**Background**

We are a start-up that supplies hospitals. Nurses and porters spend hours walking blood samples and medicines between wards, laboratory and pharmacy. We need an indoor delivery robot: a self-driving cart with a locked compartment that finds its way through a mapped building and docks itself to charge. Pilot hospitals are waiting for the first units. After that we expect to build 60 a year.

**Goals**

- Carry 10 kg in all, anywhere in the compartment.
- Take two boxes of 250 x 200 x 130 mm, each reachable without moving the other.
- Stay locked on the way. Authorised staff open it, by other means too when the battery is dead.
- Keep a spill of 0.5 l away from the electrics.
- Drive at 1 m/s or more and work for 3 hours, then recharge from that work within 3 hours.

**Constraints**

- Turn on the spot within a circle of 550 mm. Height up to 1.1 m, empty mass up to 55 kg.
- Loaded, climb and hold on 5 degree ramps, and cross 10 mm lift sills.
- Stop within 1 m from full speed on a level floor, even if the software has failed. Notice a touch ahead or behind.
- Don't tip when pushed sideways at the top with 50 N.
- The door bears 100 N at its free edge, shut or open.
- One person can roll a dead robot away.
- Battery, wheels and bumpers can be changed on site with hand tools.
- Surfaces that touch the load are wiped with disinfectant daily.
- The charger exists. Its three sprung contacts lie on the robot's centreline, 252, 271 and 290 mm above the floor, and stand 20 mm proud of the dock. Docking errs by up to 15 mm sideways and 2 mm in height. It gives 29.4 V and 6 A.

**Design reasoning**

**What the brief asks of the base**

I budget 45 kg empty. A first sum of the pieces comes to 48 kg, so with 10 kg of load I size everything at 60 kg, or 589 N.

- A 5 degree ramp takes 589 x sin 5° = 51 N.
- A 10 mm sill takes 0.93 times the load on a 75 mm castor: √(37.5² − 27.5²) / 27.5.
- Stopping within 1 m from about 1.2 m/s is far beyond the give of any bumper, so something must see ahead.

**Turning in its own circle**

1. *Two driven wheels on a central axle, with two castors at each end.* The body is a circle of 446 mm with flats, and sweeps 458 mm over its bumpers. With the axle 150 mm further back, the front would swing at 229 + 150 = 379 mm, a circle of 758 mm.

2. *The drives are sprung.* With the front castors on a 10 mm sill and the rear ones on the floor, a fixed axle would hang about 5 mm in the air. Each milled aluminium carrier therefore slides on two 12 mm posts, 8 mm down and 10 mm up. Two springs of 61 N and the drive's own 31 N put 153 N on each tyre. With springs of 51 N the tyres would grip 160 N, short of the 183 N that a sill would then take with the load 100 mm off the middle. Still stiffer springs would grip better, but take load off the castors that keep the body upright under braking.

3. *An anti-roll bar joins the carriers.* Castors only 168 mm apart let a tall body lean. A 12 mm stainless bar lets both wheels rise together, but gives about 60 N for each millimetre between them, so the 346 mm track resists a side push. The price is that a bump under one wheel also tilts the body.

**Each wheel: needed against given**

4. *Motor and gearbox.* A 100 W motor at 3,000 rpm gives 0.32 N m. Through 20:1 at about 85 % that is 5.4 N m, or 72 N at a 150 mm wheel. Two wheels give 144 N against 51 N on the ramp.
   - Speed is 150 rpm x π x 0.15 m = 1.18 m/s.
   - A sill needs (589 − 306) / 2 x 0.93 = 132 N, and 165 N with the load 100 mm off the middle. That is 6.2 N m a wheel, above the rating but under the 10 N m peak. The gearbox is rated for 12 N m.

5. *Bearings.* The wheel turns on a 15 mm axle in two 6002 bearings, 25 mm apart. If one tyre carries all 306 N, the outer bearing sees 306 x 30.5 / 25 = 373 N, about an eighth of its static rating. The gearbox shaft floats in the axle's socket and passes torque alone.

6. *Brakes.* Spring brakes of 0.12 N m hold 0.12 x 20 / 0.075 = 32 N a wheel, 64 N in all. A lever in the notch of the rear skirt lifts both by Bowden cables, and its switch opens the stop circuit.

**Seeing first, touching second**

7. *A lidar in the front skirt drops the brakes through two relays, without software.* From full speed the robot stops in 1.18² / (2 x 64 / 60) + 0.12 = 0.77 m. The lidar's field reaches 1.1 m.

8. *Bumpers front and rear.* Each is a foam pad on an aluminium band. Its steel carrier slides 5 mm and swivels on three pillars, and two normally closed switches sense it. The pad adds 2 mm of give. Where a bumper alone guards the way, in reverse and at the dock, speed is limited to 0.06 m/s: 1.8 mm in 30 ms of delay, then 1.7 mm of braking.

**Battery, charging and air**

9. *The pack lies lengthwise over the axle.* The motors nearly meet in the middle, so the room for it is above them. Seven lithium cells in series suit the charger, and 25.9 V x 17.5 Ah = 453 Wh. The pack is 58 mm high and leaves through a 67 mm hatch opening at the rear.

10. *Three brass strips, 40 x 8 mm, take the dock's contacts.* They lie 7 to 12 mm behind the bumper's front, within the contacts' 20 mm.

11. *The hatch's slots let air in.* It rises through the deck past boards and computer, and a 60 mm fan blows it down beside the pack.

**The locked compartment**

12. *Walls and shelf are stainless 316L sheet.* The floor is a routed ABS tray. The load stands on its ribs, and 50 cells of 16.4 ml hold 0.82 l.

13. *The door is one formed polycarbonate panel, 351 x 397 mm.* It has hidden pivots and two solenoid bolts. A key in the back draws both bolts by cable. At 110 degrees, 100 N at the free edge is 33 N m. The two stop pins take 750 N each at 22 mm radius, about 11 MPa on the nylon blocks.

**Covers and metalwork at 60 a year**

14. No cover needs an injection mould.
   - *Side panels, front frame and door* curve both ways: formed hot from sheet, then routed.
   - *Skirts, hatch and back* curve one way: laser-cut ABS, bent hot. Their walls are straight along their height.
   - *Head, fascia and trims* carry posts, seats or flanges: printed in resin and painted.
   - *Most blocks and housings*: sintered PA12. Those that are bonded follow the curve of their wall.
   - *Chassis, bridges, decks and metal brackets*: laser-cut, bent where needed. The chassis is 10 mm steel, which keeps mass low down, and its guide-post holes are reamed in one jig.
   - *Axles, hubs and pillars*: turned. *Wheel carriers and camera bars*: milled.
   - *Upright frame*: 20 mm aluminium slot profile.

**Bought parts and leads**

- Bought: motors with brake and encoder, gearboxes, castors, battery, lidar, cameras, 3D sensors, computer, touchscreen, locks, switches and fans.
- On the power board each kind of lead has its own plug, so a brake can't be plugged into a fan's steady 24 V.
- Motor leads hang in a loop for the suspension. No cable crosses an endless joint.
- The trunk rises behind the compartment to plugs under the head.

**Order of assembly**

1. Pillars, bumper carriers and castor bridges on the chassis.
2. Guide posts, drives, springs and anti-roll bar.
3. The deck, with computer, lidar, battery tray and main switch. Its screws are tightened once both drives fall freely.
4. Light ring, boards, floor, liner, tray, shelf and roof.
5. The head, built on the bench, then back, contacts, fascia, door and panels. The frame is the jig: back, front frame and side panels are bonded to blocks already screwed to it.
6. Wheels, skirts, bumpers, battery and hatch. These come off first, with the base on a stand: four screws from below free a bumper, four more a skirt and, with both skirts off, one a wheel.

**Check against the brief**

Four changes called for below are still missing from the model that follows, and hold up its release: the safety scanner, the touch edges, a larger or grippier tyre, and a lower limit for slowing downhill.

- Payload 10 kg: tray and shelf are each meant to take all of it; to be tested.
- Two boxes: met. The shelf has 233 mm between its lips, and 152 mm between front lip and upper lock. Below it the tray's well is 291 x 238 mm, with 181 mm between rim and shelf.
- Locking, and opening without power: met. Springs throw both bolts; the key pulls their cables 10.6 mm, and 8 free the door.
- Spill: met in the tray, which holds 0.82 l standing level and about 0.7 l in a full stop. A spill on the shelf has to run down the walls into it; to be tested.
- Speed: met, 1.18 m/s.
- Work: met by calculation, 453 Wh / 110 W of estimated average draw = 4.1 h.
- Recharge: 330 Wh / 25.9 V / 6 A = 2.1 h before the current tapers; to be tested. That is with the robot off. Left on, it may draw 155 − 110 = 45 W at most, so what sleeps at the dock has to be worked out.
- Size: met, 458 mm circle and 990 mm high.
- Mass: met, 45 kg budgeted and 48 kg summed; to be weighed.
- Ramp: met, 64 N of brake against 51 N. That leaves little for stopping downhill, so speed there is kept to 0.4 m/s. Uphill the robot gathers speed at 0.5 m/s² at most, so that the front castors stay down with the load at the back. Downhill it slows at 0.5 m/s² at most: with 10 kg at the front of the shelf that takes 25 N m of the 26 that hold the rear castors down, and 1 m/s² would take 34. One newton metre to spare is too little on a summed mass centre, so the limit must drop: 0.3 m/s² would take 21.
- Sill: met by calculation for the castors, not shown for the tyres. Taken square on, the edge asks a grip of √(75² − 65²) / 65 = 0.58 of them, too near the assumed 0.6; a larger or grippier tyre has to be worked out. For the castors 132 N are needed with the load centred. With 10 kg 100 mm further back, the rear castors, 278 mm behind the front ones, need 0.93 x 98 x 100 / 278 = 33 N more. That makes 165 N, and the tyres grip 306 x 0.6 = 184 N; the grip is to be tested. In reverse the rear castors lead and swivel nearer to the axle, and with the load at the back they would need more than that, so the robot crosses sills forwards only.
- Stop: met by calculation, 0.77 m. The brakes pull with 75 N at most, gearbox losses included. On the empty robot, 474 N with its centre 258 mm up and 6 mm behind the axle, that is 19 N m, and (474 − 306) x 0.121 + 474 x 0.006 = 23 N m hold the rear castors down. With 10 kg at the front of the shelf it is 23 against 26. In reverse only 17 N m hold the front castors of the empty robot, but a stop from 0.06 m/s is over in 0.06 s, and lifts them by less than 1 mm.
- Touch ahead and behind: met only from 26 to 94 mm above the floor, where the bumpers are. Higher up it is missed: a table's edge can touch the body unfelt, and only the cameras and 3D sensors can prevent that. Pressure-sensitive edges up the front and back must open the stop circuit too; their way past door and dock strips, and how wide they must be to feel a table's corner as well, have to be worked out. About 88 mm of each flank has no bumper, but the robot can't drive sideways.
- Side push: (306 x 173 + 135 x 66) / 990 = 62 N, with the castors swivelled inward; met by calculation, to be tested. With 10 kg 100 mm to one side it is 59 N. About 135 x 66 / 990 = 9 N already unloads two castors.
- Door, 100 N: to be tested.
- Rolling away dead: the lever's detent keeps both brakes lifted, but the push, with gearboxes and motors turned backwards, isn't shown and has to be measured before release.
- Service with hand tools: met for the battery, behind four hatch screws and two thumb screws. Wheels and bumpers need the stand; how 48 kg get onto it on site is still to be settled.
- Dock: met, with 20 mm of strip each side of the middle and 4 mm above and below.
- Disinfectant: stainless 304 stands alcohol, but chlorine bleach can pit it, so liner and shelf are of dearer 316L, which resists it better; ABS tray to be tested.

The weakest spot is forward safety. The lidar isn't a certified safety scanner, and sees only what stands at the height of its slot, 153 to 181 mm up. A low object is left to the 3D sensor in the nose, which works through software, and to a bumper with 7 mm of give. A certified safety scanner must replace the lidar; it is larger and dearer, and its room in the skirt has to be worked out. How fast the bumper may hit a foot or hand below the slot has to be tested, and may cost speed.

design.py (build123d, millimetres) builds the pieces and their assembly, and ends with product, the parts list, where each made piece names the folder of its shop programs. Its other words: bodies: what moves as one, the first standing still; joins: how the copies of a body hold; joints: a tree, each at 0 in the pose drawn; stops: copies that meet at the end of a range; loops: pins that close a linkage; couples: gears, screws, belts and cables; followers: pushed along until they touch; rolls: how it runs on the floor; springs: their two ends; cables: drawn only; order: each copy with the way it comes from, and how far; show: about six seconds of the product at work; along: threaded on before the wire is fixed; bends: pressed aside as the other moves; carries: the load of its use; yearly: how many are made in a year; spec: the ratings, loads, sizes and flows of such a product; drives: what moves each axis; tools: tool points with their payload; tolerances: datums, sizes and fits that matter, by piece. Part 1 of 4:

FILE: design.py
"""Indoor delivery robot: a round differential-drive base, a locked compartment behind a smoked door, and a sensor head."""

import functools
import math

from build123d import *


# Body: a round plan with two flat flanks
RADIUS, HALF, CORNER = 223, 204, 100
WALL, SEAM, BOND = 3, 0.6, 0.1
LOW_Z, SKIRT_Z, DECK_TOP, RING_H, RING_T, BODY_Z = 26, 98, 213, 19, 6, 233
RING_TAPE, RING_WALL_T, RING_TAB, RING_TABS = (2, 3), 3, 2.7, (0, -45, 45, -90, 90, -150, 150)
LED, LED_LEAD = (1.5, 10), (-55, DECK_TOP + RING_H / 2)
TONGUE = 38
DOOR_APEX, DOOR_RUN = 172, 780
BACK_LEAN, BACK_TUCK, TUCK_Z, TUCK_RUN = 0.02, 36, 840, 160
BAND_TOP, DOOR_Z, DOOR_TOP, DOOR_Y, JAMB_X, FRAME_Y = 305.5, 307, 704, -136, 176.5, -107
DOOR_W, DOOR_R, DOOR_T = 2 * (JAMB_X - 2 * SEAM), 5, 3.2
PANEL_TURN, PANEL_BASE = 24, 136
SPINE_TOP, SPINE_HALF, YOKE_X = 850, (51.5, 58), 112
SLOT_Z, SLOT_H, SLOT_ANGLE, SLOT_Y = 153, 28, 43, -161
HATCH_Z, HATCH_H, HATCH_ANGLE, HATCH_SCREW_ANGLE, HATCH_SCREW_Z = 137, 67, 35, 32, (156, 190)
NOTCH_ANGLE, NOTCH_TOP = 12, 111
SWITCH_ANGLE, SWITCH_Z, SWITCH_POCKET, SWITCH_SCREW_X, FAN_Z, FAN_PITCH = -132.5, 185, (42, 34, 20), 17.5, 141, 32
STRIP, STRIP_SLOT, STRIP_Z, STRIP_PITCH = (40, 8, 9), (41, 9, 2.5), 271, 19
STOP_Z, STOP_HOLE, CAM_LOCK_Z = 821, 22.3, 565

# Head and fascia, as side profiles in (y, z)
HEAD_HALF, TOP_SLOPE, TRIM_H, TRIM_R = 167, 12.5, 8, 6
BROW, CREASE, LEDGE, NECK = (-5, 948), (-19, 888), (-16, 868), (-25, 860)
NOSE_TOP, NOSE_TIP, NOSE_FOOT = (-155, 774), (-185, 729), (-179, 706)
HEAD_REAR = (148, 640, 95)
WINDOW_HALF, WINDOW_T, WINDOW_Z, WINDOW_Y, BROW_R = 74, 2, 867, 27, 6
REAR_WINDOW = (930, 962, 72, 90)
SCREEN, SCREEN_AT, BEZEL, CLAMP_X, CLAMP_PITCH = (152, 88), 90, (5, 0.8), 89, 60
SCREEN_T, SCREEN_PAD_T = 7, 1
CLAMP_DEPTH = WALL + SCREEN_T + SCREEN_PAD_T
PAD = ((87, 48), (127, 48), (116, 138), (87, 138))
SPEAKER_X, SPEAKER_AT, SPEAKER_PITCH, SPEAKER_DEPTH = 122, -34, 82, 10
RECESS, RECESS_Y, RECESS_R, COLLAR_H, TRAY_Z, UNDERCUT, UNDERCUT_Z = (296, 83), -98.5, 14, 24, 743, 8, 795
CAMERA_X, FRONT_CAMERA_Z, REAR_CAMERA_Z, DEPTH_Z = 50, 920, 946, 879

# Chassis and decks
CHASSIS_Z, CHASSIS_T, CHASSIS_R, CHASSIS_HALF = 23, 10, 212, 194
DECK_T, FLOOR_Z, FLOOR_T, ROOF_Z, ROOF_T = 4, 300, 4, 706, 4
CHASSIS_TOP, DECK_Z, FLOOR_TOP, ROOF_TOP = CHASSIS_Z + CHASSIS_T, DECK_TOP - DECK_T, FLOOR_Z + FLOOR_T, ROOF_Z + ROOF_T
SPACER, SPACER_D, ROD_THREAD, ROD_RUNOUT = (182, 86), 12, 15, 3
# The castors stand as far out as they can swivel behind a pressed bumper; a 10 mm step takes 0.93 times their load
CASTER, CASTER_H, CASTER_WHEEL, CASTER_W, CASTER_TRAIL, CASTER_PITCH, CASTER_WELL = (84, 139), 96, 75, 22, 18, 40, 116
BRIDGE_T, BRIDGE_R, BRIDGE_Y = 6, 216, (-208, -78)
BRIDGE_TOP = CASTER_H + BRIDGE_T

# Drive modules, along the axle from the middle
WHEEL_D, TYRE_T, TYRE_W, TRACK = 150, 13, 30, 346
AXLE_Z, AXLE_D, AXLE_THREAD, BEARING_D, BEARING_W = WHEEL_D / 2, 15, 17, 32, 9
CARRIER_X, CARRIER = 118, (24, 136, 60)
GUIDE_Y, GUIDE_D, GUIDE_PLAY, GUIDE_SPIGOT, TOMMY, BUSH_D, BUSH_L = 55, 12, 0.1, (9, CHASSIS_T - 1), (4, 175), 14, 15
DROOP, BUMP, BUFFER_D, BUFFER_T, SLEEVE, WASHER_T, THICK_WASHER_T = 8, 10, 17, 4, (20, 15.2), 1.6, 3
WHEEL_SPRING, WHEEL_SPRING_L = {"wire": 2, "outer": 22, "active_coils": 6, "free_length": 63}, 45  # 153 N under each wheel, and 7 N more for each mm that it rises
SEAT_T, CLIP = 4, (9, 18.5, 1.1)
GEAR_PCD, GEAR_PILOT, GEAR_SHAFT, GEAR_RATIO, HOUSING_D = 46, 28, 10, 20, 38
GEARBOX_L, MOTOR_FLANGE, MOTOR_PCD, MOTOR_SHAFT = 46, (60, 5), 70, 6
SOCKET_X, INNER_X, OUTER_X, HUB_X, FLANGE_T, KEY = 121, 138, 163, 175, 5, (5, 10)
SOCKET_D, SOCKET_L, GEAR_KEY, SPIGOT_L, FLANGE_D = GEAR_SHAFT + 0.08, 16, 3, CARRIER_X + CARRIER[0] - INNER_X, 56
GUIDE = (CARRIER_X + CARRIER[0] / 2, GUIDE_Y)
CARRIER_TOP = AXLE_Z + CARRIER[2] / 2
CLIP_Z = CARRIER_TOP + WHEEL_SPRING_L + SEAT_T

# The anti-roll bar lets both drives rise together, but gives 60 N for each mm between them, so that their track bears a push from the side
ROLL_D, ROLL_Y, ROLL_ARM_X, ROLL_BEND, ROLL_PLAY = 12, -100, 100, 18, 0.3
ROLL_BEARING, ROLL_BEARING_X, ROLL_PITCH = (16, 36, 12.5), 73, 26
SHOE, SHOE_EAR, SHOE_SLOT, SHOE_WALL, SHOE_PITCH, SHOE_THREAD = (CARRIER[0], 68, 21), 8, 16, 3.5, 56, 10
ROLL_Z, ROLL_TIP = BRIDGE_TOP + ROLL_BEARING[2], CARRIER_X + CARRIER[0] - SHOE_WALL - 0.5

# Hand release of both brakes, worked through the notch of the rear skirt
BOWDEN_D, BOWDEN_PULL, BRAKE_ARM_X, BRAKE_ARM_R, BRAKE_EAR = 4, 10, 24.5, 44, 30
LEVER_Y, LEVER_BOX, LEVER_PITCH, LEVER_R, LEVER_SWING, LEVER_WIRES = 168, (56, 40, 18), 44, 13, 44, (12.5, 7.5)

# Bumpers
BUMPER_PROUD, BUMPER_T, BUMPER_H, BUMPER_END, BUMPER_R = 6, 2, 68, 44, 3
BUMPER_TRAVEL, PIVOT_Y, WING, PILLAR_D, PILLAR_NECK = 5, -197, (163, -100), 20, 14
GLIDE_D, GLIDE_T, GLIDE_PLAY, SLIDER, ARC_T = 32, 8, 0.5, 20, 3
ARC_Z = CASTER_H - GLIDE_T - GLIDE_PLAY - ARC_T
FLANGE_Y, FLANGE_HALF, SPRING_X, SPRING_Z, SPRING_L = -158, 36, 27, 76, 22
BUMPER_SPRING = {"wire": 0.7, "outer": 8, "active_coils": 9, "free_length": 31}
FEELER_X, FEELER_Y, FEELER_Z, FEELER_PITCH, BASE_SCREW_X = (-13, 13), -141, 62, 9.5, 12
CARRIER_HALF, CROWN_RELIEF = 200, 26

# Bumpers and skirts come off by screws from below, and then the wheels are free
BLOCK, BLOCK_SCREW, BUMPER_BLOCKS, SKIRT_BLOCKS, DRIVER_WAY = (24, 18, 12), 12, (-48, -14, 14, 48), (-54, -32, 32, 54), 10
FORK, FORK_PIN, STANDOFF_D = (12, 24, 8), (194.5, 30), 4.2

# Frame, compartment and door gear
POST, POST_X, POST_Y, LINER_SCREW_Z = 20, 165, (-95, 108), (350, 500, 680)
LINER_T, LINER_Y, LINER_R, SHELF_Z, SHELF_T, SHELF_Y, SHELF_LIP = 1, (-108, 160), 30, 512, 1.5, (-106, 130), 18
SPILL_H, SPILL_T, SPILL_RIM, SPILL_END_RIM, SPILL_GAP, SEAL_T = 25, 6, 6, 14, 2.4, 3.2
SPILL_Y, SPILL_NOSE, SPILL_SCREWS, FLOOR_WINDOWS = -110, (84, -172), [(x, y) for y in (-103, 150) for x in (-112, 112)], (140, (-156, -50), (-30, 92))
CELL, RIB, RIB_H, CELL_Y, CELL_ROWS = (69, 18), 4, 20, -153, (2,) * 3 + (4,) * 11
GASKET, GASKET_GROOVE, GASKET_OFFSET = (6, 3), (8, 2.2), 7
LINER_X = POST_X - POST / 2
BOSS_Y, BOSS_Z, TOP_BOSS, CORNER_BOSS_X = 48, (360, 650), (20, 830), 90
FLOOR_SPACERS = ((-128, -84), (128, -84), (-120, 130), (120, 130))
HINGE, HINGE_D, DOOR_SWING, STOP_PIN_R, STOP_PIN_ANGLE = (152, -142), 9, 110, 22, 192
STOP_PIN_D, STOP_PIN_L, SHUT_PINS = 10, 10, ((-105, -119), (-126, -135))
RAIL, RAIL_Z, RAIL_END = (14, 26), (311, 676), (-92, -130)
HINGE_H, HINGE_LUG, HINGE_BORE_L, PIVOT_FLANGE, THRUST_T = 30, 7.5, 13, (12, 2), DOOR_Z - FLOOR_TOP
HINGE_SPRING, HINGE_SPRING_L = {"wire": 1.4, "outer": 12.4, "active_coils": 4, "free_length": 22}, HINGE_H - HINGE_BORE_L - PIVOT_FLANGE[1]
BOLT, BOLT_D, BOLT_THROW, LOCK_PITCH = (-135, -135), 8, 10, 34
UPPER_BOLT, LOCK_BODY, LOCK_GAP, STRIKE_W, UPPER_LOCK_SCREWS = (-60, -112), (24, 24, 48), DOOR_Z - FLOOR_Z, BOLT_D + 1.6, (12, 36)
MAGNET, REED_OFFSET, JAMB_ANGLE, JAMB_BLOCK, JAMB_SCREW = (-100, -160), 7, 32, (16, 14, 14), 8  # a reed closes beside a magnet's axis, not on it
TIE_Z, TIE_H, TIE_FOOT, TIE_END = (400, 500, 600), 30, 7, -128
KICKER_X, KICKER_NOSE, KICKER_COLLAR, KICKER_STROKE, KICKER_PITCH = -105, (8, 18), (11, 8), 8, 20
KICKER_SPRING, KICKER_SPRING_L = {"wire": 0.5, "outer": 7, "active_coils": 14, "free_length": 41}, 22
PAD_Y, KICKER_Z = SHUT_PINS[1][1] - STOP_PIN_D / 2, ROOF_Z - KICKER_COLLAR[0] / 2 - 0.2
CAM_LOCK_Y, BARREL, BARREL_FLATS, BARREL_HEAD, CORE_D, CORE_SQUARE = 211, (12, 16), 10.5, (15, 5), 9, 6
ROCKER_ARM, ROCKER_SWING, ROCKER_T, ROCKER_BOX, ROCKER_ROOM, ROCKER_WALL, ROCKER_SCREW_X = 7.5, 90, 2, (52, 44), 30, 4, (-20, 20)
CONTACT_SCREWS = ((-27, -201), (27, -201))
HEAD_Z, HEAD_T, HEAD_Y = 850, 2, (6, 125)
HEAD_TOP, HEAD_X = HEAD_Z + HEAD_T, LINER_X - HEAD_T
HEAD_BOSSES, YOKE_BOSSES = ((-138, 35), (138, 35), (-135, 100), (135, 100)), ((-30, 180), (30, 180))
FASCIA_BOSSES = ((-88, -150), (88, -150), (-130, -36), (130, -36))
BAR_W, BAR_T, BAR_Y, BAR_SCREW_X, CAMERA_PITCH, DEPTH_PITCH = 130, 8, (18, 155), 40, 18, 60
HEAD_FEET, HUB_AT, HUB_PITCH, NOSE_SCREWS, DEPTH = ((-POST_X, 25), (POST_X, 25)), (0, 62), 90, ((-20, -128), (20, -128)), (102, 16, 30)

# Electrics
# The pack lies lengthwise over the axle, which keeps the mass centre between the two rows of castors
BATTERY, BATTERY_Y, BATTERY_Z, TRAY_T = (120, 190, 58), -20, 141, 2
BATTERY_PLUG, CHARGE_PLUG, PLUG_X, PLUG_DEPTH, HANDLE, HANDLE_Z, CLINCH_HOLE = (16, 24, 8), (10, 20, 5), 46, 8, (60, 26, 8), 184, {4: 5.4, 5: 6.4}
BATTERY_PAD, BATTERY_PAD_X, BATTERY_PAD_RAMP, BATTERY_BACK = (12, 56, 12), 35, 20, BATTERY_Y + BATTERY[1] / 2
TRAY_SCREWS, BATTERY_SCREW = [(x, y) for x in (-75, 75) for y in (-92, 58)], (25, BATTERY[1] / 2 + 13)
TRAY_Y, TRAY_WINDOW, TRAY_TONGUE = (-105, BATTERY_BACK), (-45, 25, 160), (80, -138, 145)
LIDAR_Y, LIDAR_Z, LIDAR_D, LIDAR_PITCH = -188, 114, 52, 40
LIDAR_WEB_Y, LIDAR_SCREWS = -155, ((-18, -138), (18, -138))
BOARD_T, BOARD_LIFT, BOARD_EDGE = 1.6, 8, 5
POWER_BOARD, DRIVER_BOARD, CONTROL_BOARD = (170, 120), (76, 76), (96, 76)
POWER_AT, CONTROL_AT, DRIVER_X, COMPUTER, COMPUTER_Y = (0, -126), (0, -24), 125, (150, 100, 52), 135
COMPUTER_SCREWS = [(x, y) for x in (-60, 60) for y in (100, 170)]
BOARD_Z = DECK_TOP + BOARD_LIFT
# Air comes in by the vents of the hatch, rises through the inlets, passes the boards and the computer's fins, and is blown down beside the battery
DECK_FAN, DECK_FAN_AT, DECK_INLETS = (60, 15, 50), (112, 92), ((0, 194, 90, 14), (-88, 150, 14, 56), (0, -198, 90, 12))
DECK_WAYS, TRUNK_WAYS = ((-76, 0), (76, 0), (-140, 84), (105, -135)), ((-40, 184), (40, 184))
WAY_D, CORD_WAY_D, LOCK_WAY = 26, 13, (8, -80)
# The middles of the plugs, on their boards
POWER_PLUGS = {"battery": (-62, 51), "deck fan": (-36, 52), "right drive": (-11, 52), "left drive": (14, 52), "control": (50, 52), "computer": (58, 32),
               "right brake": (-78, 28), "fan": (-78, 16), "lock": (-78, -8), "upper lock": (-78, -20),
               "left brake": (78, 28), "stop": (78, 10), "release": (78, -8), "lidar": (78, -24), "pack": (-62, -47), "charge": (-20, -51), "head": (18, -51)}
DRIVER_PLUGS = {"supply": (0, -30), "motor": (30, -2), "encoder": (-2, 32), "link": (-32, -16)}
CONTROL_PLUGS = {"power": (0, -32), "door": (-29, -32), "ring": (29, -32), "computer": (0, 32), "rear bumper": (-26, 32), "front bumper": (26, 32), "right drive": (-42, 0), "left drive": (42, 0)}
# Nose and grip of the plugs at the computer and under the head: Micro-Fit 3.0, RJ45 (Ethernet, and CAN after CiA 303) and USB-C
PLUGS = {"power": ((7, 8, 9), (9, 10, 12)), "network": ((11.7, 8, 14), (14, 11, 16)), "USB": ((8.3, 2.5, 6.5), (12, 6.5, 18))}
PORT_Z, COMPUTER_PORTS, HUB_PORTS = 243, (("USB", -45), ("network", 0), ("power", 44), ("network", 62)), (("USB", -20), ("power", 0), ("USB", 20))

# Clearance holes (ISO 273, medium) and pilot holes for thread-forming screws
CLEAR = {2.2: 2.6, 2.9: 3.4, 3: 3.4, 3.5: 4.2, 4: 4.5, 5: 5.5, 6: 6.6}
PILOT = {2.2: 1.8, 2.9: 2.3, 3.5: 2.8}

UP, DOWN = (0, 0, 1), (0, 0, -1)
ON_FLOOR = (Align.CENTER, Align.CENTER, Align.MIN)
HANGING = (Align.CENTER, Align.CENTER, Align.MAX)


def four(x, y):
    return [(-x, -y), (x, -y), (-x, y), (x, y)]


def polar(radius, angle):
    """A point of the plan, at an angle from the front toward +x."""
    return radius * math.sin(math.radians(angle)), -radius * math.cos(math.radians(angle))


def facing(angle, z, radius=RADIUS):
    """The plane that touches the round body at that angle, z outward and y up."""
    return Plane((*polar(radius, angle), z), x_dir=(*polar(1, angle + 90), 0), z_dir=(*polar(1, angle), 0))


def seat(point, way=UP):
    return Plane(point, z_dir=way).location


def holes(d, points, z=0, depth=None, plane=Plane.XY):
    """Round holes into the piece being built: through, or from z down by depth (up, if it is negative)."""
    with Locations(*[plane.location * Pos(x, y, z - (depth or 0) / 2) for x, y in points]):
        Cylinder(d / 2, abs(depth) if depth else 2000, mode=Mode.SUBTRACT)


def prism(points, plane, start, end):
    return Solid.extrude(plane.offset(start) * Face(Wire.make_polygon(points)), plane.z_dir * (end - start))


def sector(angle, z, height, middle=0):
    """All that lies within an angle of one direction, between two heights."""
    return prism([(0, 0), *[polar(400, middle + angle * k) for k in (-1, 0, 1)]], Plane.XY, z, z + height)


def turned(profile):
    """A piece of revolution about z from its half section in (radius, z)."""
    with BuildPart() as piece:
        with BuildSketch(Plane.XZ):
            Polygon(*profile, align=None)
        revolve(axis=Axis.Z)
    return piece.part


def ring(outer, inner, length):
    return turned([(inner / 2, 0), (outer / 2, 0), (outer / 2, length), (inner / 2, length)])


def folded(points, thickness, radius):
    """The section of a folded sheet: points along one face, the metal to their left, bends of that inner radius."""
    path = [Vector(p) for p in points]
    normals = [Vector(a.Y - b.Y, b.X - a.X).normalized() for a, b in zip(path, path[1:])]
    shifts = [normals[0], *[(m + n) / (1 + m.dot(n)) for m, n in zip(normals, normals[1:])], normals[-1]]
    other = [p + s * thickness for p, s in zip(path, shifts)]
    face = Face(Wire.make_polygon(path + other[::-1]))
    for p, q, m, n in zip(path[1:], other[1:], normals, normals[1:]):
        for corner, r in zip((q, p) if m.cross(n).Z > 0 else (p, q), (radius, radius + thickness)):
            face = face.fillet_2d(r, [face.vertices().sort_by_distance(corner)[0]])
    return face


# ---------------------------------------------------------------- the skin

def quarter(half, apex, radius, corner):
    """A quarter of the plan: the end of the flank, the middle and the end of the corner arc, and the apex."""
    cx = half - corner
    rise = math.sqrt((radius - corner) ** 2 - cx ** 2)
    cy, turn = apex - radius + rise, math.atan2(rise, cx)
    return [(half, cy), *[(cx + corner * math.cos(a), cy + corner * math.sin(a)) for a in (turn / 2, turn)], (0, apex)]


def plan(inset=0.0, front=(RADIUS, RADIUS, CORNER), rear=(RADIUS, RADIUS, CORNER), half=HALF):
    """The plan of the body; each end is (apex, radius, corner radius)."""
    ends = [[(way * x, way * y) for x, y in quarter(half - inset, *(v - inset for v in end))] for way, end in ((1, rear), (-1, front))]
    edges = []
    for (a, b, c, d), other in zip(ends, ends[::-1]):
        e, f, g = [(-x, y) for x, y in (c, b, a)]
        edges += [Edge.make_three_point_arc(a, b, c), Edge.make_three_point_arc(c, d, e), Edge.make_three_point_arc(e, f, g), Edge.make_line(g, other[0])]
    return Face(Wire(edges))


def ends_at(z):
    """The front flattens upward between two fixed corners; the back leans a little, and tucks in behind the head."""
    h, tuck = z - BODY_Z, (max(z - TUCK_Z, 0) / TUCK_RUN) ** 2
    apex = DOOR_APEX + (RADIUS - DOOR_APEX) * (1 - h / DOOR_RUN) ** 2
    crown = apex - CORNER - quarter(HALF, RADIUS, RADIUS, CORNER)[0][1]
    front = (apex, CORNER + ((HALF - CORNER) ** 2 + crown ** 2) / (2 * crown), CORNER)
    return front, (RADIUS - BACK_LEAN * h - BACK_TUCK * tuck, (RADIUS + 0.02 * h) / (1 - 0.66 * tuck), CORNER + 0.03 * h)


def flank_x(y, z):
    """Where the rear half of the skin lies at that place of the side view."""
    apex, radius, corner = ends_at(z)[1]
    (_, flat), _, (_, blend), _ = quarter(HALF, apex, radius, corner)
    return HALF - corner + math.sqrt(corner ** 2 - max(y - flat, 0) ** 2) if y < blend else math.sqrt(radius ** 2 - (y - apex + radius) ** 2)


@functools.cache
def hull(inset=0.0):
    return Solid.make_loft([Pos(0, 0, z) * plan(inset, *ends_at(z)).outer_wire() for z in range(DECK_TOP, 1020, 30)])


def top_z(y):
    return BROW[1] + (y - BROW[0]) * math.tan(math.radians(TOP_SLOPE))


def side_plane(a, b):
    """The plane across the body through two points of the side profile, with its origin at a and y pointing from b to a."""
    return Plane((0, *a), x_dir=(1, 0, 0), z_dir=(0, b[1] - a[1], a[0] - b[0]))


TOP = Plane((0, *BROW), x_dir=(1, 0, 0), z_dir=(0, -math.sin(math.radians(TOP_SLOPE)), math.cos(math.radians(TOP_SLOPE))))
FACE, SLOPE, CHIN = side_plane(BROW, CREASE), side_plane(NECK, NOSE_TOP), side_plane(NOSE_TIP, NOSE_FOOT)
PULL = Plane((0, 0, 0), x_dir=(*polar(1, 180 + PANEL_TURN), 0), z_dir=(*polar(1, 90 + PANEL_TURN), 0))
SPINE = Plane((0, RADIUS + 0.5, DECK_TOP), x_dir=(-1, 0, 0), z_dir=(0, 1, BACK_LEAN))
TRIM_EDGE = [(260, top_z(260) - TRIM_H), (2, top_z(2) - TRIM_H), (-18, 855), (FRAME_Y, 796)]


def under_trim():
    return prism([*TRIM_EDGE, (FRAME_Y, 600), (260, 600)], Plane.YZ, -260, 260)


def head_plan(inset):
    return plan(inset, front=(300, 480, 90), rear=HEAD_REAR, half=HEAD_HALF)


def panel_outline(grow=0.0):
    """The side panel as its trimming cutter sees it."""
    seen = lambda x, y, z: tuple(PULL.to_local_coords(Vector(x, y, z)))[:2]
    rim = [seen(flank_x(y, top_z(y) - TRIM_H), y, top_z(y) - TRIM_H - 1) for y in (164, 150, 130, 105, 75, 40)]
    front = [seen(HALF, y + 1.8, z - 0.5) for y, z in TRIM_EDGE[1:3]] + [seen(HALF - 9, FRAME_Y - 12, 785)]
    yoke = [seen(SPINE_HALF[1] - 1, 205, SPINE_TOP - 5), seen(SPINE_HALF[1] + 5, 200, SPINE_TOP + 32)]
    face = Face(Wire.make_polygon([(front[-1][0], BODY_Z), (200, BODY_Z), (200, yoke[0][1]), *yoke, *rim, *front]))
    if grow:
        return Face(face.outer_wire().offset_2d(grow, Kind.INTERSECTION))
    return face.fillet_2d(8, [face.vertices().sort_by_distance(corner)[0] for corner in (yoke[0], front[1])])


@functools.cache
def crown():
    """The upper body with its stepped top and rounded edge, from which the red trims are cut."""
    with BuildPart() as body:
        add(hull())
        add(prism([(260, top_z(260) + 1), (BROW[0] - 1, BROW[1] + 1), (NECK[0] - 1, NECK[1] + 1), (FRAME_Y, 807), (FRAME_Y, 780), (260, 780)], Plane.YZ, -260, 260), mode=Mode.INTERSECT)
        roof = body.faces().filter_by(GeomType.PLANE).filter_by(lambda f: f.normal_at().Z > 0.1)
        fillet(roof.edges().filter_by(lambda e: abs(e.tangent_at(0.5).X) < 0.999 or e.center().Y > 100), TRIM_R)
    return body.part


@functools.cache
def make_left_side_panel():
    """Drawn turned about z, so that it leaves its forming tool along x."""
    with BuildPart() as panel:
        add(hull(), rotation=(0, 0, -PANEL_TURN))
        add(hull(WALL), rotation=(0, 0, -PANEL_TURN), mode=Mode.SUBTRACT)
        extrude(Plane.YZ.offset(PANEL_BASE) * panel_outline(), 120, dir=(1, 0, 0), mode=Mode.INTERSECT)
    return panel.part


def make_right_side_panel():
    with BuildPart() as panel:
        add(mirror(make_left_side_panel(), Plane.YZ, mode=Mode.PRIVATE))
    return panel.part


@functools.cache
def make_left_edge_trim():
    inner = HEAD_HALF + SEAM
    cheek = [(195, FRAME_Y), (183, -136), (inner, -160)]
    with BuildPart() as cheek_part:
        add(prism([*cheek, (inner, FRAME_Y)], Plane.XY, ROOF_Z, 820))
        add(prism([(FRAME_Y, 807), (-145, 782), (-160, 730), (-157, ROOF_Z), (FRAME_Y, ROOF_Z)], Plane.YZ, 150, 210), mode=Mode.INTERSECT)
        add(prism([(191.5, FRAME_Y + 1), (179.5, -134), (inner - 1, -154), (inner - 1, FRAME_Y + 1)], Plane.XY, ROOF_Z - 1, 765), mode=Mode.SUBTRACT)
    with BuildPart() as trim:
        add(crown())
        split(bisect_by=Plane.YZ.offset(YOKE_X + SEAM / 2))
        add(under_trim(), mode=Mode.SUBTRACT)
        extrude(head_plan(-SEAM), 1100, dir=UP, mode=Mode.SUBTRACT)
        add(cheek_part.part)
        # flange that is bonded to the inside of the side panel
        add(prism([(55, top_z(55) - 4), (-2, top_z(-2) - 4), (-22, 858), (-60, 832), (-60, 808), (-2, 846), (18, 924), (55, 934)], Plane.YZ, HALF - 2 * WALL - 1, HALF - WALL - BOND))
    return trim.part


def make_right_edge_trim():
    with BuildPart() as trim:
        add(mirror(make_left_edge_trim(), Plane.YZ, mode=Mode.PRIVATE))
    return trim.part


def rear_window_prism(grow):
    low, high, narrow, wide = REAR_WINDOW
    return prism([(-narrow - grow, low - grow), (narrow + grow, low - grow), (wide + grow, high + grow), (-wide - grow, high + grow)], Plane.XZ, -260, -100)


def make_head_back_cover():
    """The red back of the head, with the rim over it."""
    panel = Solid.extrude(PULL.offset(PANEL_BASE - 30) * panel_outline(SEAM), PULL.z_dir * 150) & under_trim()
    with BuildPart() as yoke:
        add(crown())
        with Locations((0, 180, SPINE_TOP + SEAM)):
            Box(2 * YOKE_X - SEAM, 160, 200, align=ON_FLOOR, mode=Mode.INTERSECT)
        add(hull(WALL) & under_trim(), mode=Mode.SUBTRACT)
        extrude(head_plan(-SEAM), 1100, dir=UP, mode=Mode.SUBTRACT)
        add([panel, panel.mirror(Plane.YZ), rear_window_prism(BOND)], mode=Mode.SUBTRACT)
        for x, y in YOKE_BOSSES:
            with Locations((x, y + 10, HEAD_TOP)):
                Box(14, 31, 14, align=ON_FLOOR)
                with Locations((0, 9.5, 0)):  # backs the top of the back cover, behind the stop button
                    Box(14, 10, 12, align=HANGING)
        holes(PILOT[3.5], YOKE_BOSSES, HEAD_TOP, -12.5)
    return yoke.part


def make_rear_window():
    with BuildPart() as pane:
        add(hull())
        add(hull(WALL), mode=Mode.SUBTRACT)
        add(rear_window_prism(0), mode=Mode.INTERSECT)
        holes(18, [(x, REAR_CAMERA_Z) for x in (-CAMERA_X, CAMERA_X)], plane=Plane.XZ)
    return pane.part


def make_back_cover():
    """The red strip down the back, between the side panels."""
    length, (foot, top) = SPINE_TOP - DECK_TOP, SPINE_HALF
    with BuildPart() as spine:
        with BuildSketch(Plane(SPINE.origin, x_dir=(1, 0, 0), z_dir=SPINE.y_dir)):
            with Locations((0, -RADIUS - WALL)):
                Circle(RADIUS + WALL)
                Circle(RADIUS, mode=Mode.SUBTRACT)
        extrude(amount=length)
        edge = lambda half, depth: [SPINE.from_local_coords((way * half * (1 - depth / RADIUS), 0, -depth)) for way in (-1, 1)]
        sides = [Wire.make_polygon([p + SPINE.y_dir * at for p in edge(half, -10) + edge(half, 30)[::-1]]) for half, at in ((foot + 1.3, 0), (top + 1.8, length))]
        add(Solid.make_loft(sides, ruled=True), mode=Mode.INTERSECT)
        holes(STOP_HOLE, [(0, STOP_Z - DECK_TOP)], plane=SPINE)
        holes(BARREL_HEAD[0] + 1, [(0, CAM_LOCK_Z - DECK_TOP)], plane=SPINE)
    return spine.part


def strip_places():
    return [(0, -ends_at(z)[0][0] - 1.5, z) for z in (STRIP_Z - STRIP_PITCH, STRIP_Z, STRIP_Z + STRIP_PITCH)]


def make_front_frame():
    """The red band and the two door jambs."""
    with BuildPart() as frame:
        add(hull())
        add(hull(WALL), mode=Mode.SUBTRACT)
        with BuildSketch(Plane.XZ.offset(-FRAME_Y + SEAM)):
            with Locations((0, BODY_Z)):
                Rectangle(2 * HALF, ROOF_Z - SEAM - BODY_Z, align=(Align.CENTER, Align.MIN))
            with Locations((0, BAND_TOP)):
                RectangleRounded(2 * JAMB_X, 500, DOOR_R + 1, align=(Align.CENTER, Align.MIN), mode=Mode.SUBTRACT)
            with Locations(*[(0, z) for _, _, z in strip_places()]):
                RectangleRounded(*STRIP_SLOT, mode=Mode.SUBTRACT)
        extrude(amount=150, mode=Mode.INTERSECT)
    return frame.part


def make_door():
    with BuildPart() as door:
        add(hull())
        add(hull(DOOR_T), mode=Mode.SUBTRACT)
        with BuildSketch(Plane.XZ.offset(-DOOR_Y)) as outline:
            with Locations((0, DOOR_Z)):
                Rectangle(DOOR_W, DOOR_TOP - DOOR_Z, align=(Align.CENTER, Align.MIN))
            fillet(outline.vertices().group_by(Axis.Y)[0], DOOR_R)
        extrude(amount=120, mode=Mode.INTERSECT)
    return door.part


def wall_arc(way, z, height, inset, thickness, start):
    """Half of a wall that follows the plan, from y = way * start to the front (way -1) or the back (way 1)."""
    with BuildPart() as wall:
        with BuildSketch(Plane.XY.offset(z)):
            add(plan(inset))
            add(plan(inset + thickness), mode=Mode.SUBTRACT)
            with Locations((0, way * (start + 150))):
                Rectangle(500, 300, mode=Mode.INTERSECT)
        extrude(amount=height)
    return wall.part


def skirt(way):
    with BuildPart() as blank:
        add(wall_arc(way, LOW_Z, DECK_TOP - SEAM - LOW_Z, 0, WALL, SEAM / 2))
        with BuildSketch(Plane.YZ):
            with Locations((way * (TONGUE + 150), SKIRT_Z - 50)):
                RectangleRounded(300, 100, 3)
        extrude(amount=250, both=True, mode=Mode.SUBTRACT)
    return blank.part


def make_front_skirt():
    with BuildPart() as front:
        add(skirt(-1))
        add(sector(SLOT_ANGLE, SLOT_Z, SLOT_H), mode=Mode.SUBTRACT)
    return front.part


def make_rear_skirt():
    grille = [(4.5 * i, 4.5 * j) for i in range(-4, 5) for j in range(-4, 5) if abs(i * j) < 16]
    with BuildPart() as rear:
        add(skirt(1))
        add([sector(HATCH_ANGLE, HATCH_Z, HATCH_H, 180), sector(NOTCH_ANGLE, LOW_Z, NOTCH_TOP - LOW_Z, 180)], mode=Mode.SUBTRACT)
        with BuildSketch(facing(SWITCH_ANGLE, SWITCH_Z)):
            RectangleRounded(*SWITCH_POCKET[:2], 2)
        extrude(amount=-10, mode=Mode.SUBTRACT)
        with Locations(*[facing(SWITCH_ANGLE + math.degrees(u / RADIUS), FAN_Z + v) for u, v in grille]):
            Cylinder(1.5, 10, mode=Mode.SUBTRACT)
    return rear.part


def hatch_screws(radius=RADIUS):
    return [facing(180 + way * HATCH_SCREW_ANGLE, z, radius) for way in (-1, 1) for z in HATCH_SCREW_Z]


def make_battery_hatch():
    """The vented battery hatch."""
    with BuildPart() as hatch:
        add(wall_arc(1, HATCH_Z + SEAM, HATCH_H - 2 * SEAM, 0, WALL, 0))
        add(sector(HATCH_ANGLE - 0.15, HATCH_Z, HATCH_H, 180), mode=Mode.INTERSECT)
        with BuildSketch(*[facing(180 + angle, HATCH_Z + HATCH_H / 2) for angle in (-24.5, -17.5, -10.5, -3.5, 3.5, 10.5, 17.5, 24.5)]):
            with GridLocations(0, 6, 1, 9):
                SlotOverall(21, 3)
        extrude(amount=-10, mode=Mode.SUBTRACT)
        with Locations(*hatch_screws()):
            Cylinder(CLEAR[2.9] / 2, 10, mode=Mode.SUBTRACT)
        for way in (-1, 1):
            with BuildSketch(facing(180 + way * (HATCH_ANGLE - 1.4), sum(HATCH_SCREW_Z) / 2)):
                SlotOverall(18, 4, rotation=90)
            extrude(amount=-10, mode=Mode.SUBTRACT)
    return hatch.part


def hoop(inset, thickness, z, height, gap=14):
    """A band that follows the plan all round, but for an angle each side of the back."""
    with BuildPart() as band:
        with BuildSketch(Plane.XY.offset(z)):
            add(plan(inset))
            add(plan(inset + thickness), mode=Mode.SUBTRACT)
        extrude(amount=height)
        add(sector(gap, z - 1, height + 2, 180), mode=Mode.SUBTRACT)
    return band.part


def make_light_ring():
    return hoop(0, RING_T, DECK_TOP, RING_H, 13.5)


def make_bumper():
    """The stiff band behind the pad."""
    return wall_arc(-1, LOW_Z, BUMPER_H, -BUMPER_T, BUMPER_T, BUMPER_END)


def make_bumper_pad():
    """Skinned closed-cell foam, bonded to the band; it is what meets a foot, and gives 2 mm beyond the carrier's travel."""
    with BuildPart() as pad:
        add(wall_arc(-1, LOW_Z, BUMPER_H, -BUMPER_PROUD, BUMPER_PROUD - BUMPER_T, BUMPER_END))
        rims = pad.edges().filter_by(Plane.XY).filter_by(lambda e: e.length > 10 and not plan(-BUMPER_T - 1).is_inside((e @ 0.5).project_to_plane(Plane.XY)))
        fillet(rims, BUMPER_R)
    return pad.part


def make_lidar_pocket():
    """The flat-backed recess behind the slot of the front skirt."""
    with BuildPart() as pocket:
        with Locations((0, 0, SLOT_Z - WALL)):
            Cylinder(RADIUS - WALL - BOND, SLOT_H + 2 * WALL, align=ON_FLOOR)
        with Locations((0, 0, SLOT_Z - 9)):
            add(ring(2 * (RADIUS - WALL - BOND), 2 * (RADIUS - 2 * WALL), SLOT_H + 18))
        split(bisect_by=Plane.XZ.offset(-SLOT_Y - WALL))
        with Locations((0, SLOT_Y - 50, SLOT_Z)):
            Box(400, 100, SLOT_H, align=ON_FLOOR, mode=Mode.SUBTRACT)
        with BuildSketch(Plane.XY.offset(SLOT_Z - WALL)):
            with Locations((0, LIDAR_Y + 30)):
                SlotCenterToCenter(60, LIDAR_D + 2, rotation=90)
        extrude(amount=SLOT_H + WALL, mode=Mode.SUBTRACT)
    return pocket.part


def housing_screws():
    """Set to one side, where a driver clears the frame post."""
    return [tuple(facing(SWITCH_ANGLE, DECK_Z).from_local_coords((u, 0, -27.5)))[:2] for u in (-18, 0)]


def make_switch_housing():
    """The pocket of the main switch, and the seat of the fan under it; it hangs from the deck, and stays there when the skirt comes off."""
    wide, high, deep = SWITCH_POCKET
    switch, fan = facing(SWITCH_ANGLE, SWITCH_Z), facing(SWITCH_ANGLE, FAN_Z)
    with BuildPart() as housing:
        with BuildSketch(switch):
            Rectangle(wide + 6, high + 6)
        extrude(amount=-deep - WALL)
        with BuildSketch(fan):
            Rectangle(wide + 6, 50)
        extrude(amount=-14)
        with Locations(facing(SWITCH_ANGLE, DECK_Z)):
            Box(wide + 6, 9.5, 34, align=(Align.CENTER, Align.MAX, Align.MAX))
        Cylinder(RADIUS - WALL - BOND, 500, mode=Mode.INTERSECT)
        with BuildSketch(switch):
            RectangleRounded(wide, high, 2)
        extrude(amount=-deep, mode=Mode.SUBTRACT)
        with BuildSketch(fan):
            RectangleRounded(41, 41, 4)
        extrude(amount=-5.5, mode=Mode.SUBTRACT)
        holes(27.6, [(0, 0)], plane=switch)
        holes(CLEAR[3], [(-SWITCH_SCREW_X, 0), (SWITCH_SCREW_X, 0)], plane=switch)
        holes(38, [(0, 0)], plane=fan)
        holes(PILOT[2.9], four(FAN_PITCH / 2, FAN_PITCH / 2), plane=fan)
        holes(PILOT[3.5], housing_screws(), DECK_Z, 10)
    return housing.part


def nose(wall):
    """The faceted body of the fascia, or the room inside it."""
    facets = [Plane((way * 155, *NOSE_TOP), z_dir=(way * 0.76, -0.62, 0.2)) for way in (-1, 1)]
    with BuildPart() as body:
        with Locations((0, NECK[0] - SEAM + wall, ROOF_Z - wall)):
            Box(2 * HEAD_HALF + wall, 200, 200, align=(Align.CENTER, Align.MAX, Align.MIN))
        for facet in (SLOPE, side_plane(NOSE_TOP, NOSE_TIP), CHIN, *facets):
            split(bisect_by=facet.offset(-wall), keep=Keep.BOTTOM)
        soft = [e for e in body.edges() if abs(e.center().X) < HEAD_HALF - 1 and e.center().Z > ROOF_Z + 1 and e.center().Y < -100]
        fillet(soft, 7 - wall)
    return body.part


def recess_wall(grow, top, bottom):
    """An upright body of the recess's outline, between two depths under the slope."""
    with BuildPart() as body:
        with BuildSketch(Plane.XY.offset(TRAY_Z - grow)):
            with Locations((0, RECESS_Y)):
                RectangleRounded(RECESS[0] + 2 * grow, RECESS[1] + 2 * grow, RECESS_R + grow)
        extrude(amount=150)
        split(bisect_by=SLOPE.offset(-top), keep=Keep.BOTTOM)
        if bottom:
            split(bisect_by=SLOPE.offset(-bottom))
    return body.part


def make_fascia():
    with BuildPart() as posts:
        with Locations(*[(x, y, ROOF_TOP) for x, y in FASCIA_BOSSES]):
            Cylinder(5, 160, align=ON_FLOOR)
        add(nose(WALL / 2), mode=Mode.INTERSECT)
    with BuildPart() as fascia:
        add(nose(0))
        add([nose(WALL), recess_wall(0, -5, 10)], mode=Mode.SUBTRACT)
        add(posts.part)
        holes(PILOT[3.5], FASCIA_BOSSES, ROOF_TOP, -12.5)
        with BuildSketch(CHIN):
            with Locations((0, -11)):
                SlotOverall(104, 9)
        extrude(amount=-WALL - 1, mode=Mode.SUBTRACT)
    return fascia.part


def make_recess_collar():
    with BuildPart() as collar:
        add(recess_wall(4, WALL + BOND, COLLAR_H))
        add(recess_wall(1, 0, 0), mode=Mode.SUBTRACT)
    return collar.part


def undercut(grow):
    """Under a ledge, the straight part of the tray's rear wall steps back."""
    rear, half, low, top = RECESS_Y + RECESS[1] / 2 + grow, RECESS[0] / 2 - RECESS_R + grow, TRAY_Z - grow, UNDERCUT_Z + (grow + 1) / 2
    return prism([(rear - 5, low), (rear + UNDERCUT, low), (rear + UNDERCUT, top - UNDERCUT), (rear, top), (rear - 5, top)], Plane.YZ, -half, half)


def make_recess_tray():
    with BuildPart() as tray:
        add([recess_wall(3, COLLAR_H + BOND, 0), undercut(3)])
        add([recess_wall(-1, 0, 0), undercut(-1)], mode=Mode.SUBTRACT)
    return tray.part


def brow(inset, straight):
    """The side profile of the head, with the undercut band or, as at the window, running straight down."""
    run = (CREASE[0] - BROW[0]) / (CREASE[1] - BROW[1])
    foot = [(BROW[0] + run * (840 - BROW[1]), 840)] if straight else [CREASE, LEDGE, (NECK[0], NECK[1] + 3), (NECK[0], 840)]
    face = Face(Wire.make_polygon([(220, 840), (220, top_z(220)), BROW, *foot]))
    face = face.fillet_2d(BROW_R, [face.vertices().sort_by_distance(BROW)[0]])
    return Plane.YZ * (Face(face.outer_wire().offset_2d(-inset, Kind.INTERSECTION)) if inset else face)


def window_pane(grow):
    with BuildPart() as pane:
        extrude(brow(-grow, True), WINDOW_HALF + 3 * grow, both=True)
        extrude(brow(WINDOW_T + grow, True), 100, both=True, mode=Mode.SUBTRACT)
        split(bisect_by=Plane(FACE.from_local_coords((0, WINDOW_Z - BROW[1] - 2 - 3 * grow)), z_dir=FACE.y_dir))
        split(bisect_by=Plane(TOP.from_local_coords((0, WINDOW_Y - BROW[0] + 3 * grow)), z_dir=-TOP.y_dir))
    return pane.part


def on_face(z):
    """How far up the face of the head a height lies, from the brow (negative below it)."""
    return (z - BROW[1]) / FACE.y_dir.Z


def make_front_window():
    with BuildPart() as window:
        add(window_pane(0))
        with BuildSketch(FACE):
            with Locations(*[(x, on_face(FRONT_CAMERA_Z)) for x in (-CAMERA_X, CAMERA_X)]):
                Circle(11)
            with Locations((0, on_face(DEPTH_Z))):
                RectangleRounded(104, 17, 4)
        extrude(amount=-5, mode=Mode.SUBTRACT)
    return window.part


def clamp_screws():
    return [(x, SCREEN_AT + y) for x, y in four(CLAMP_X, CLAMP_PITCH / 2)]


def speaker_screws():
    return [(x + way * SPEAKER_PITCH / 2, SPEAKER_AT) for x in (-SPEAKER_X, SPEAKER_X) for way in (-1, 1)]

def make_head_cover():
    seat_half = WINDOW_HALF + WALL
    with BuildPart() as seat_part:
        extrude(brow(0, True), seat_half, both=True)
        extrude(brow(WINDOW_T + WALL, True), seat_half, both=True, mode=Mode.SUBTRACT)
        split(bisect_by=Plane.XZ.offset(-WINDOW_Y - 4))
    with BuildPart() as posts:
        with Locations(*[(x, y, HEAD_TOP) for x, y in HEAD_BOSSES]):
            Cylinder(5.5, 160, align=ON_FLOOR)
        split(bisect_by=TOP.offset(-1), keep=Keep.BOTTOM)
    with BuildPart() as cover:
        extrude(brow(0, False), HEAD_HALF + 1, both=True)
        extrude(brow(WALL, False), HEAD_HALF + 1, both=True, mode=Mode.SUBTRACT)
        add(seat_part.part)
        extrude(Pos(0, 0, NECK[1]) * head_plan(0), 200, dir=UP, mode=Mode.INTERSECT)
        add(posts.part)
        with Locations(*[TOP.location * Pos(x, y, -1) for x, y in clamp_screws()]):
            Cylinder(4, CLAMP_DEPTH - 1, align=HANGING)
        with Locations(*[FACE.location * Pos(x, y, -1) for x, y in speaker_screws()]):
            Cylinder(3.5, SPEAKER_DEPTH - 1, align=HANGING)
        add(window_pane(BOND), mode=Mode.SUBTRACT)
        with BuildSketch(TOP):
            with Locations((0, SCREEN_AT)):
                RectangleRounded(*SCREEN, 2)
        extrude(amount=-WALL, mode=Mode.SUBTRACT)
        with BuildSketch(TOP):
            with Locations((0, SCREEN_AT)):
                RectangleRounded(SCREEN[0] + 2 * BEZEL[0], SCREEN[1] + 2 * BEZEL[0], 3)
        extrude(amount=-BEZEL[1], mode=Mode.SUBTRACT)
        for way in (-1, 1):
            extrude(TOP * pad_outline(way, 0.2), 1, dir=-TOP.z_dir, mode=Mode.SUBTRACT)
        with BuildSketch(FACE):
            with Locations(*[(x, on_face(FRONT_CAMERA_Z)) for x in (-CAMERA_X, CAMERA_X)]):
                Circle(13)
            with Locations((0, on_face(DEPTH_Z) + 1)):
                RectangleRounded(108, 23, 3)
        extrude(amount=-12, mode=Mode.SUBTRACT)
        grille = [(x + 4.6 * (i + j % 2 / 2 - 7.25), SPEAKER_AT + 4.4 * (j - 4.5)) for x in (-SPEAKER_X, SPEAKER_X) for i in range(15) for j in range(10)]
        holes(2.4, grille, 1, WALL + 2, FACE)
        holes(PILOT[2.9], clamp_screws(), -CLAMP_DEPTH, -8.2, TOP)
        holes(PILOT[2.9], speaker_screws(), -SPEAKER_DEPTH, -8.2, FACE)
        holes(PILOT[3.5], HEAD_BOSSES, HEAD_TOP, -12.5)
    return cover.part


def pad_outline(way, grow):
    face = Face(Wire.make_polygon([(way * x, y) for x, y in PAD[::way]]))
    face = face.fillet_2d(4, face.vertices())
    return Face(face.outer_wire().offset_2d(grow)) if grow else face


def make_key_pad():
    with BuildPart() as pad:
        extrude(pad_outline(1, 0), 4, dir=UP)
    return pad.part


def make_charging_strip():
    """Its contact face lies at z = 0; a screw from behind holds it and takes the ring terminal."""
    with BuildPart() as strip:
        with BuildSketch():
            RectangleRounded(*STRIP[:2], 2)
        extrude(amount=-STRIP[2])
        holes(3, [(0, 0)], -STRIP[2], -5.5)
        holes(2.5, [(0, 0)], -STRIP[2], -7)
    return strip.part


# ---------------------------------------------------------------- chassis

def both_ends(points):
    """Points of the front, and those of the back turned half round."""
    return [(way * x, way * y) for way in (1, -1) for x, y in points]


def pillars():
    return [(0, PIVOT_Y), (-WING[0], WING[1]), WING]


def caster_screws():
    return [(way * CASTER[0] + x, -CASTER[1] + y) for way in (-1, 1) for x, y in four(CASTER_PITCH / 2, CASTER_PITCH / 2)]


def bridge_spacers():
    return [(way * SPACER[0], -SPACER[1]) for way in (-1, 1)]


def base_screws():
    return [(way * BASE_SCREW_X, FEELER_Y + 1) for way in (-1, 1)]


def lever_screws():
    return [(way * LEVER_PITCH / 2, -LEVER_Y) for way in (-1, 1)]


def skirt_screws():
    return [polar(RADIUS - WALL - BOND - BLOCK_SCREW, angle) for angle in SKIRT_BLOCKS]


def roll_screws():
    return [(way * ROLL_BEARING_X, ROLL_Y + v * ROLL_PITCH / 2) for way in (1, -1) for v in (-1, 1)]


def make_chassis():
    """The holes of the guide posts are reamed in one jig. A driver reaches the screws of bumpers and skirts through the castors' wells and the notches in the rim."""
    notches = [turn + angle for turn in (0, 180) for angle in (*BUMPER_BLOCKS, SKIRT_BLOCKS[0], SKIRT_BLOCKS[-1])]
    with BuildPart() as chassis:
        with BuildSketch() as outline:
            Circle(CHASSIS_R)
            Rectangle(2 * CHASSIS_HALF, 500, mode=Mode.INTERSECT)
            with Locations(*[(way * (TRACK - TYRE_W + 94) / 2, 0) for way in (-1, 1)]):
                Rectangle(100, WHEEL_D - 8, mode=Mode.SUBTRACT)
            with Locations(*four(*CASTER)):
                Circle(CASTER_WELL / 2, mode=Mode.SUBTRACT)
            fillet(outline.vertices().filter_by(lambda v: abs(v.Y) < WHEEL_D / 2 or abs(v.Y) > CASTER[1]), 4)
            for angle in notches:
                with Locations(polar(CHASSIS_R + 1, angle)):
                    SlotCenterToCenter(DRIVER_WAY, DRIVER_WAY, rotation=angle + 90, mode=Mode.SUBTRACT)
        extrude(amount=CHASSIS_T)
        holes(GUIDE_SPIGOT[0], four(*GUIDE))
        holes(CLEAR[6], both_ends(pillars()))
    return chassis.part


def make_caster_bridge():
    """Stands on three pillars over a pair of castors, and carries the deck and a skirt; the front one also takes the anti-roll bar, the rear one the brake lever."""
    front, back = BRIDGE_Y
    with BuildPart() as bridge:
        with BuildSketch(Plane.XY.offset(CASTER_H)) as outline:
            Circle(BRIDGE_R)
            with Locations((0, (front + back) / 2)):
                Rectangle(2 * CHASSIS_HALF, back - front, mode=Mode.INTERSECT)
            fillet(outline.vertices().group_by(Axis.Y)[-1], 4)
        extrude(amount=BRIDGE_T)
        holes(CLEAR[6], pillars() + bridge_spacers())
        holes(5, caster_screws() + roll_screws())
        holes(CLEAR[4], base_screws() + lever_screws() + skirt_screws())
    return bridge.part


def tap_ends(low, high):
    """An M6 thread in each end of the bar being built."""
    for z, way in ((high, 1), (low, -1)):
        holes(6, [(0, 0)], z, way * ROD_THREAD)
        holes(5, [(0, 0)], z, way * (ROD_THREAD + ROD_RUNOUT))


def tapped_rod(d, length):
    with BuildPart() as rod:
        Cylinder(d / 2, length, align=ON_FLOOR)
        chamfer(rod.edges().filter_by(GeomType.CIRCLE), 0.5)
        tap_ends(0, length)
    return rod.part


def make_pillar():
    """Carries a castor bridge; its neck guides the bumper, and takes the blow when that bottoms."""
    r, neck, shoulder, top = PILLAR_D / 2, PILLAR_NECK / 2, ARC_Z - GLIDE_T - CHASSIS_TOP, CASTER_H - CHASSIS_TOP
    with BuildPart() as pillar:
        add(turned([(0, 0), (r - 0.5, 0), (r, 0.5), (r, shoulder), (neck, shoulder), (neck, top - 0.5), (neck - 0.5, top), (0, top)]))
        tap_ends(0, top)
        holes(TOMMY[0], [(0, top / 2)], plane=Plane.YZ)
    return pillar.part


def make_deck_spacer():
    return tapped_rod(SPACER_D, DECK_Z - BRIDGE_TOP)


def make_floor_spacer():
    return tapped_rod(SPACER_D, FLOOR_Z - DECK_TOP)


def make_guide_post():
    """Stands on its shoulder at z = 0, with its spigot in the chassis; a bar in the cross hole holds it while its screws are tightened."""
    r, spigot, low, top = (GUIDE_D - GUIDE_PLAY) / 2, GUIDE_SPIGOT[0] / 2 - 0.015, -GUIDE_SPIGOT[1], DECK_Z - CHASSIS_TOP
    under, over = CLIP_Z - CHASSIS_TOP - 0.05, CLIP_Z - CHASSIS_TOP + CLIP[2]
    with BuildPart() as post:
        add(turned([(0, low), (spigot - 0.5, low), (spigot, low + 0.5), (spigot, 0), (r, 0), (r, under), (CLIP[0] / 2, under), (CLIP[0] / 2, over), (r, over), (r, top - 0.5), (r - 0.5, top), (0, top)]))
        tap_ends(low, top)
        holes(TOMMY[0], [(0, TOMMY[1] - CHASSIS_TOP)], plane=Plane.YZ)
    return post.part


def make_spring_clip():
    with BuildPart() as clip:
        add(ring(CLIP[1], CLIP[0], CLIP[2]))
        Box(CLIP[1], 0.85 * CLIP[0], 5, align=(Align.MIN, Align.CENTER, Align.CENTER), mode=Mode.SUBTRACT)
    return clip.part


def make_buffer():
    return ring(BUFFER_D, GUIDE_D - 0.4, BUFFER_T)


def make_stop_sleeve():
    """Ends the wheel's upward travel; its flange is the spring's upper seat, and lies under a clip on the post."""
    bore, flange, top = GUIDE_D / 2 + 0.15, WHEEL_SPRING["outer"] / 2 + 1, CLIP_Z - CARRIER_TOP - BUMP - BUFFER_T
    return turned([(bore, 0), (BUFFER_D / 2, 0), (BUFFER_D / 2, top - SEAT_T), (flange, top - SEAT_T), (flange, top), (bore, top)])


def coil(spring, length):
    return ring(spring["outer"], spring["outer"] - 2 * spring["wire"], length)


def make_wheel_spring():
    return coil(WHEEL_SPRING, WHEEL_SPRING_L)


def make_anti_roll_bar():
    """Bent in one plane, about its axis at y = 0; its two ends lie over the axle."""
    half = [(ROLL_ARM_X, 0), (ROLL_ARM_X, -ROLL_Y), (ROLL_TIP, -ROLL_Y)]
    with BuildPart() as bar:
        with BuildLine() as path:
            FilletPolyline(*[(-x, y) for x, y in half[::-1]], *half, radius=ROLL_BEND)
        with BuildSketch(Plane(path.line @ 0, z_dir=path.line % 0)):
            Circle(ROLL_D / 2)
        sweep()
    return bar.part


def make_roll_bearing():
    """Two of them make a plain bearing for the anti-roll bar; they meet at z = 0."""
    with BuildPart() as half:
        Box(*ROLL_BEARING, align=HANGING)
        fillet(half.edges().filter_by(Axis.Z), 3)
        holes(ROLL_D + ROLL_PLAY, [(0, 0)], plane=Plane.YZ)
        chamfer(half.edges().filter_by(GeomType.CIRCLE).filter_by(Plane.YZ), 0.5)
        holes(CLEAR[5], [(0, way * ROLL_PITCH / 2) for way in (-1, 1)])
    return half.part


def shoe_screws():
    return [(GUIDE[0], way * SHOE_PITCH / 2) for way in (-1, 1)]


def make_roll_shoe():
    """Stands on a wheel carrier; an end of the anti-roll bar turns and slides in its slot, whose floor keeps the bar from wandering."""
    wide, long, high = SHOE
    with BuildPart() as shoe:
        Box(wide, long, SHOE_EAR, align=ON_FLOOR)
        Box(wide, SHOE_SLOT + 14, high, align=ON_FLOOR)
        fillet(shoe.edges().filter_by(Axis.X).filter_by(lambda e: e.center().Z > 1 and abs(e.center().Y) < long / 2 - 1), 4)
        with BuildSketch(Plane.YZ.offset(-wide / 2)):
            with Locations((0, ROLL_Z - CARRIER_TOP)):
                SlotOverall(SHOE_SLOT, ROLL_D + ROLL_PLAY)
        extrude(amount=wide - SHOE_WALL, mode=Mode.SUBTRACT)
        chamfer(shoe.faces().sort_by(Axis.X)[0].inner_wires()[0].edges(), 0.5)
        holes(CLEAR[5], [(0, y) for _, y in shoe_screws()])
    return shoe.part


def make_caster_plate():
    with BuildPart() as plate:
        with BuildSketch(Plane.XY.offset(CASTER_H)):
            RectangleRounded(CASTER_PITCH + 14, CASTER_PITCH + 14, 5)
        extrude(amount=-3)
        with Locations((0, 0, CASTER_H)):
            Cylinder(22, 7, align=HANGING)
            Cylinder(5, 12, align=HANGING)
        holes(CLEAR[5], four(CASTER_PITCH / 2, CASTER_PITCH / 2))
    return plate.part


def make_caster_fork():
    top, axle = CASTER_H - 7, CASTER_WHEEL / 2
    with BuildPart() as fork:
        with BuildSketch(Plane.YZ):
            Polygon((-15, top - 2), (CASTER_TRAIL - 8, axle - 6), (CASTER_TRAIL + 7, axle - 8), (CASTER_TRAIL + 11, axle + 7), (15, top - 2), align=None)
        extrude(amount=CASTER_W / 2 + 3, both=True)
        Box(CASTER_W + 1, 100, 2 * (top - 5), mode=Mode.SUBTRACT)
        with Locations((0, 0, top)):
            Cylinder(22, 5, align=HANGING)
        with Locations((0, CASTER_TRAIL, axle)):
            Cylinder(4, CASTER_W + 6, rotation=(0, 90, 0))
        holes(10.1, [(0, 0)], top, 6)
    return fork.part


def make_caster_wheel():
    with BuildPart() as wheel:
        Cylinder(CASTER_WHEEL / 2, CASTER_W)
        fillet(wheel.edges().filter_by(GeomType.CIRCLE), 8)
        Hole(4.05)
    return wheel.part


# ---------------------------------------------------------------- drive module, each piece along z

def gear_screws():
    return [polar(GEAR_PCD / 2, angle) for angle in range(45, 360, 90)]


def make_wheel_carrier():
    thick, long, high = CARRIER
    with BuildPart() as carrier:
        Box(high, long, thick, align=ON_FLOOR)
        chamfer(carrier.edges().filter_by(Axis.Z), 2)
        holes(GEAR_PILOT, [(0, 0)])
        holes(HOUSING_D, [(0, 0)], thick, SPIGOT_L + 0.2)
        holes(CLEAR[4], gear_screws())
        holes(BUSH_D, [(way * GUIDE_Y, thick / 2) for way in (-1, 1)], plane=Plane.YZ)
        mouths = lambda e: e.geom_type == GeomType.CIRCLE and (round(2 * e.radius), round(e.arc_center.Z)) in ((BUSH_D, thick / 2), (GEAR_PILOT, 0), (HOUSING_D, thick))
        chamfer(carrier.edges().filter_by(mouths), 0.5)
        for d, depth in ((5, SHOE_THREAD), (4.2, SHOE_THREAD + ROD_RUNOUT)):
            holes(d, [(y, thick / 2) for _, y in shoe_screws()], -high / 2, -depth, Plane.YZ)
    return carrier.part


def make_guide_bush():
    # drawn as pressed in; it is sold 0.03 larger outside
    return ring(BUSH_D, GUIDE_D, BUSH_L)


def make_bearing_housing():
    """Its spigot end lies at z = 0; both outer rings slide in from there, and float 0.2 between its lip and the carrier."""
    r, seat_r, lip = HOUSING_D / 2, BEARING_D / 2 + 0.005, OUTER_X + BEARING_W - INNER_X
    with BuildPart() as housing:
        add(turned([(seat_r + 0.5, 0), (r - 0.5, 0), (r - 0.01, 0.5), (r - 0.01, SPIGOT_L), (FLANGE_D / 2, SPIGOT_L), (FLANGE_D / 2, SPIGOT_L + FLANGE_T), (r, SPIGOT_L + FLANGE_T),
                    (r, lip + 2), (GEAR_PILOT / 2, lip + 2), (GEAR_PILOT / 2, lip), (seat_r, lip), (seat_r, 0.5)]))
        holes(CLEAR[4], gear_screws())
    return housing.part


def make_bearing_outer_ring():
    return ring(BEARING_D, 20.9, BEARING_W)


def make_bearing_inner_ring():
    return ring(20.4, AXLE_D, BEARING_W)


def make_bearing_spacer():
    return ring(*SLEEVE, OUTER_X - INNER_X - BEARING_W)


def make_hub_collar():
    return ring(*SLEEVE, HUB_X - OUTER_X - BEARING_W)
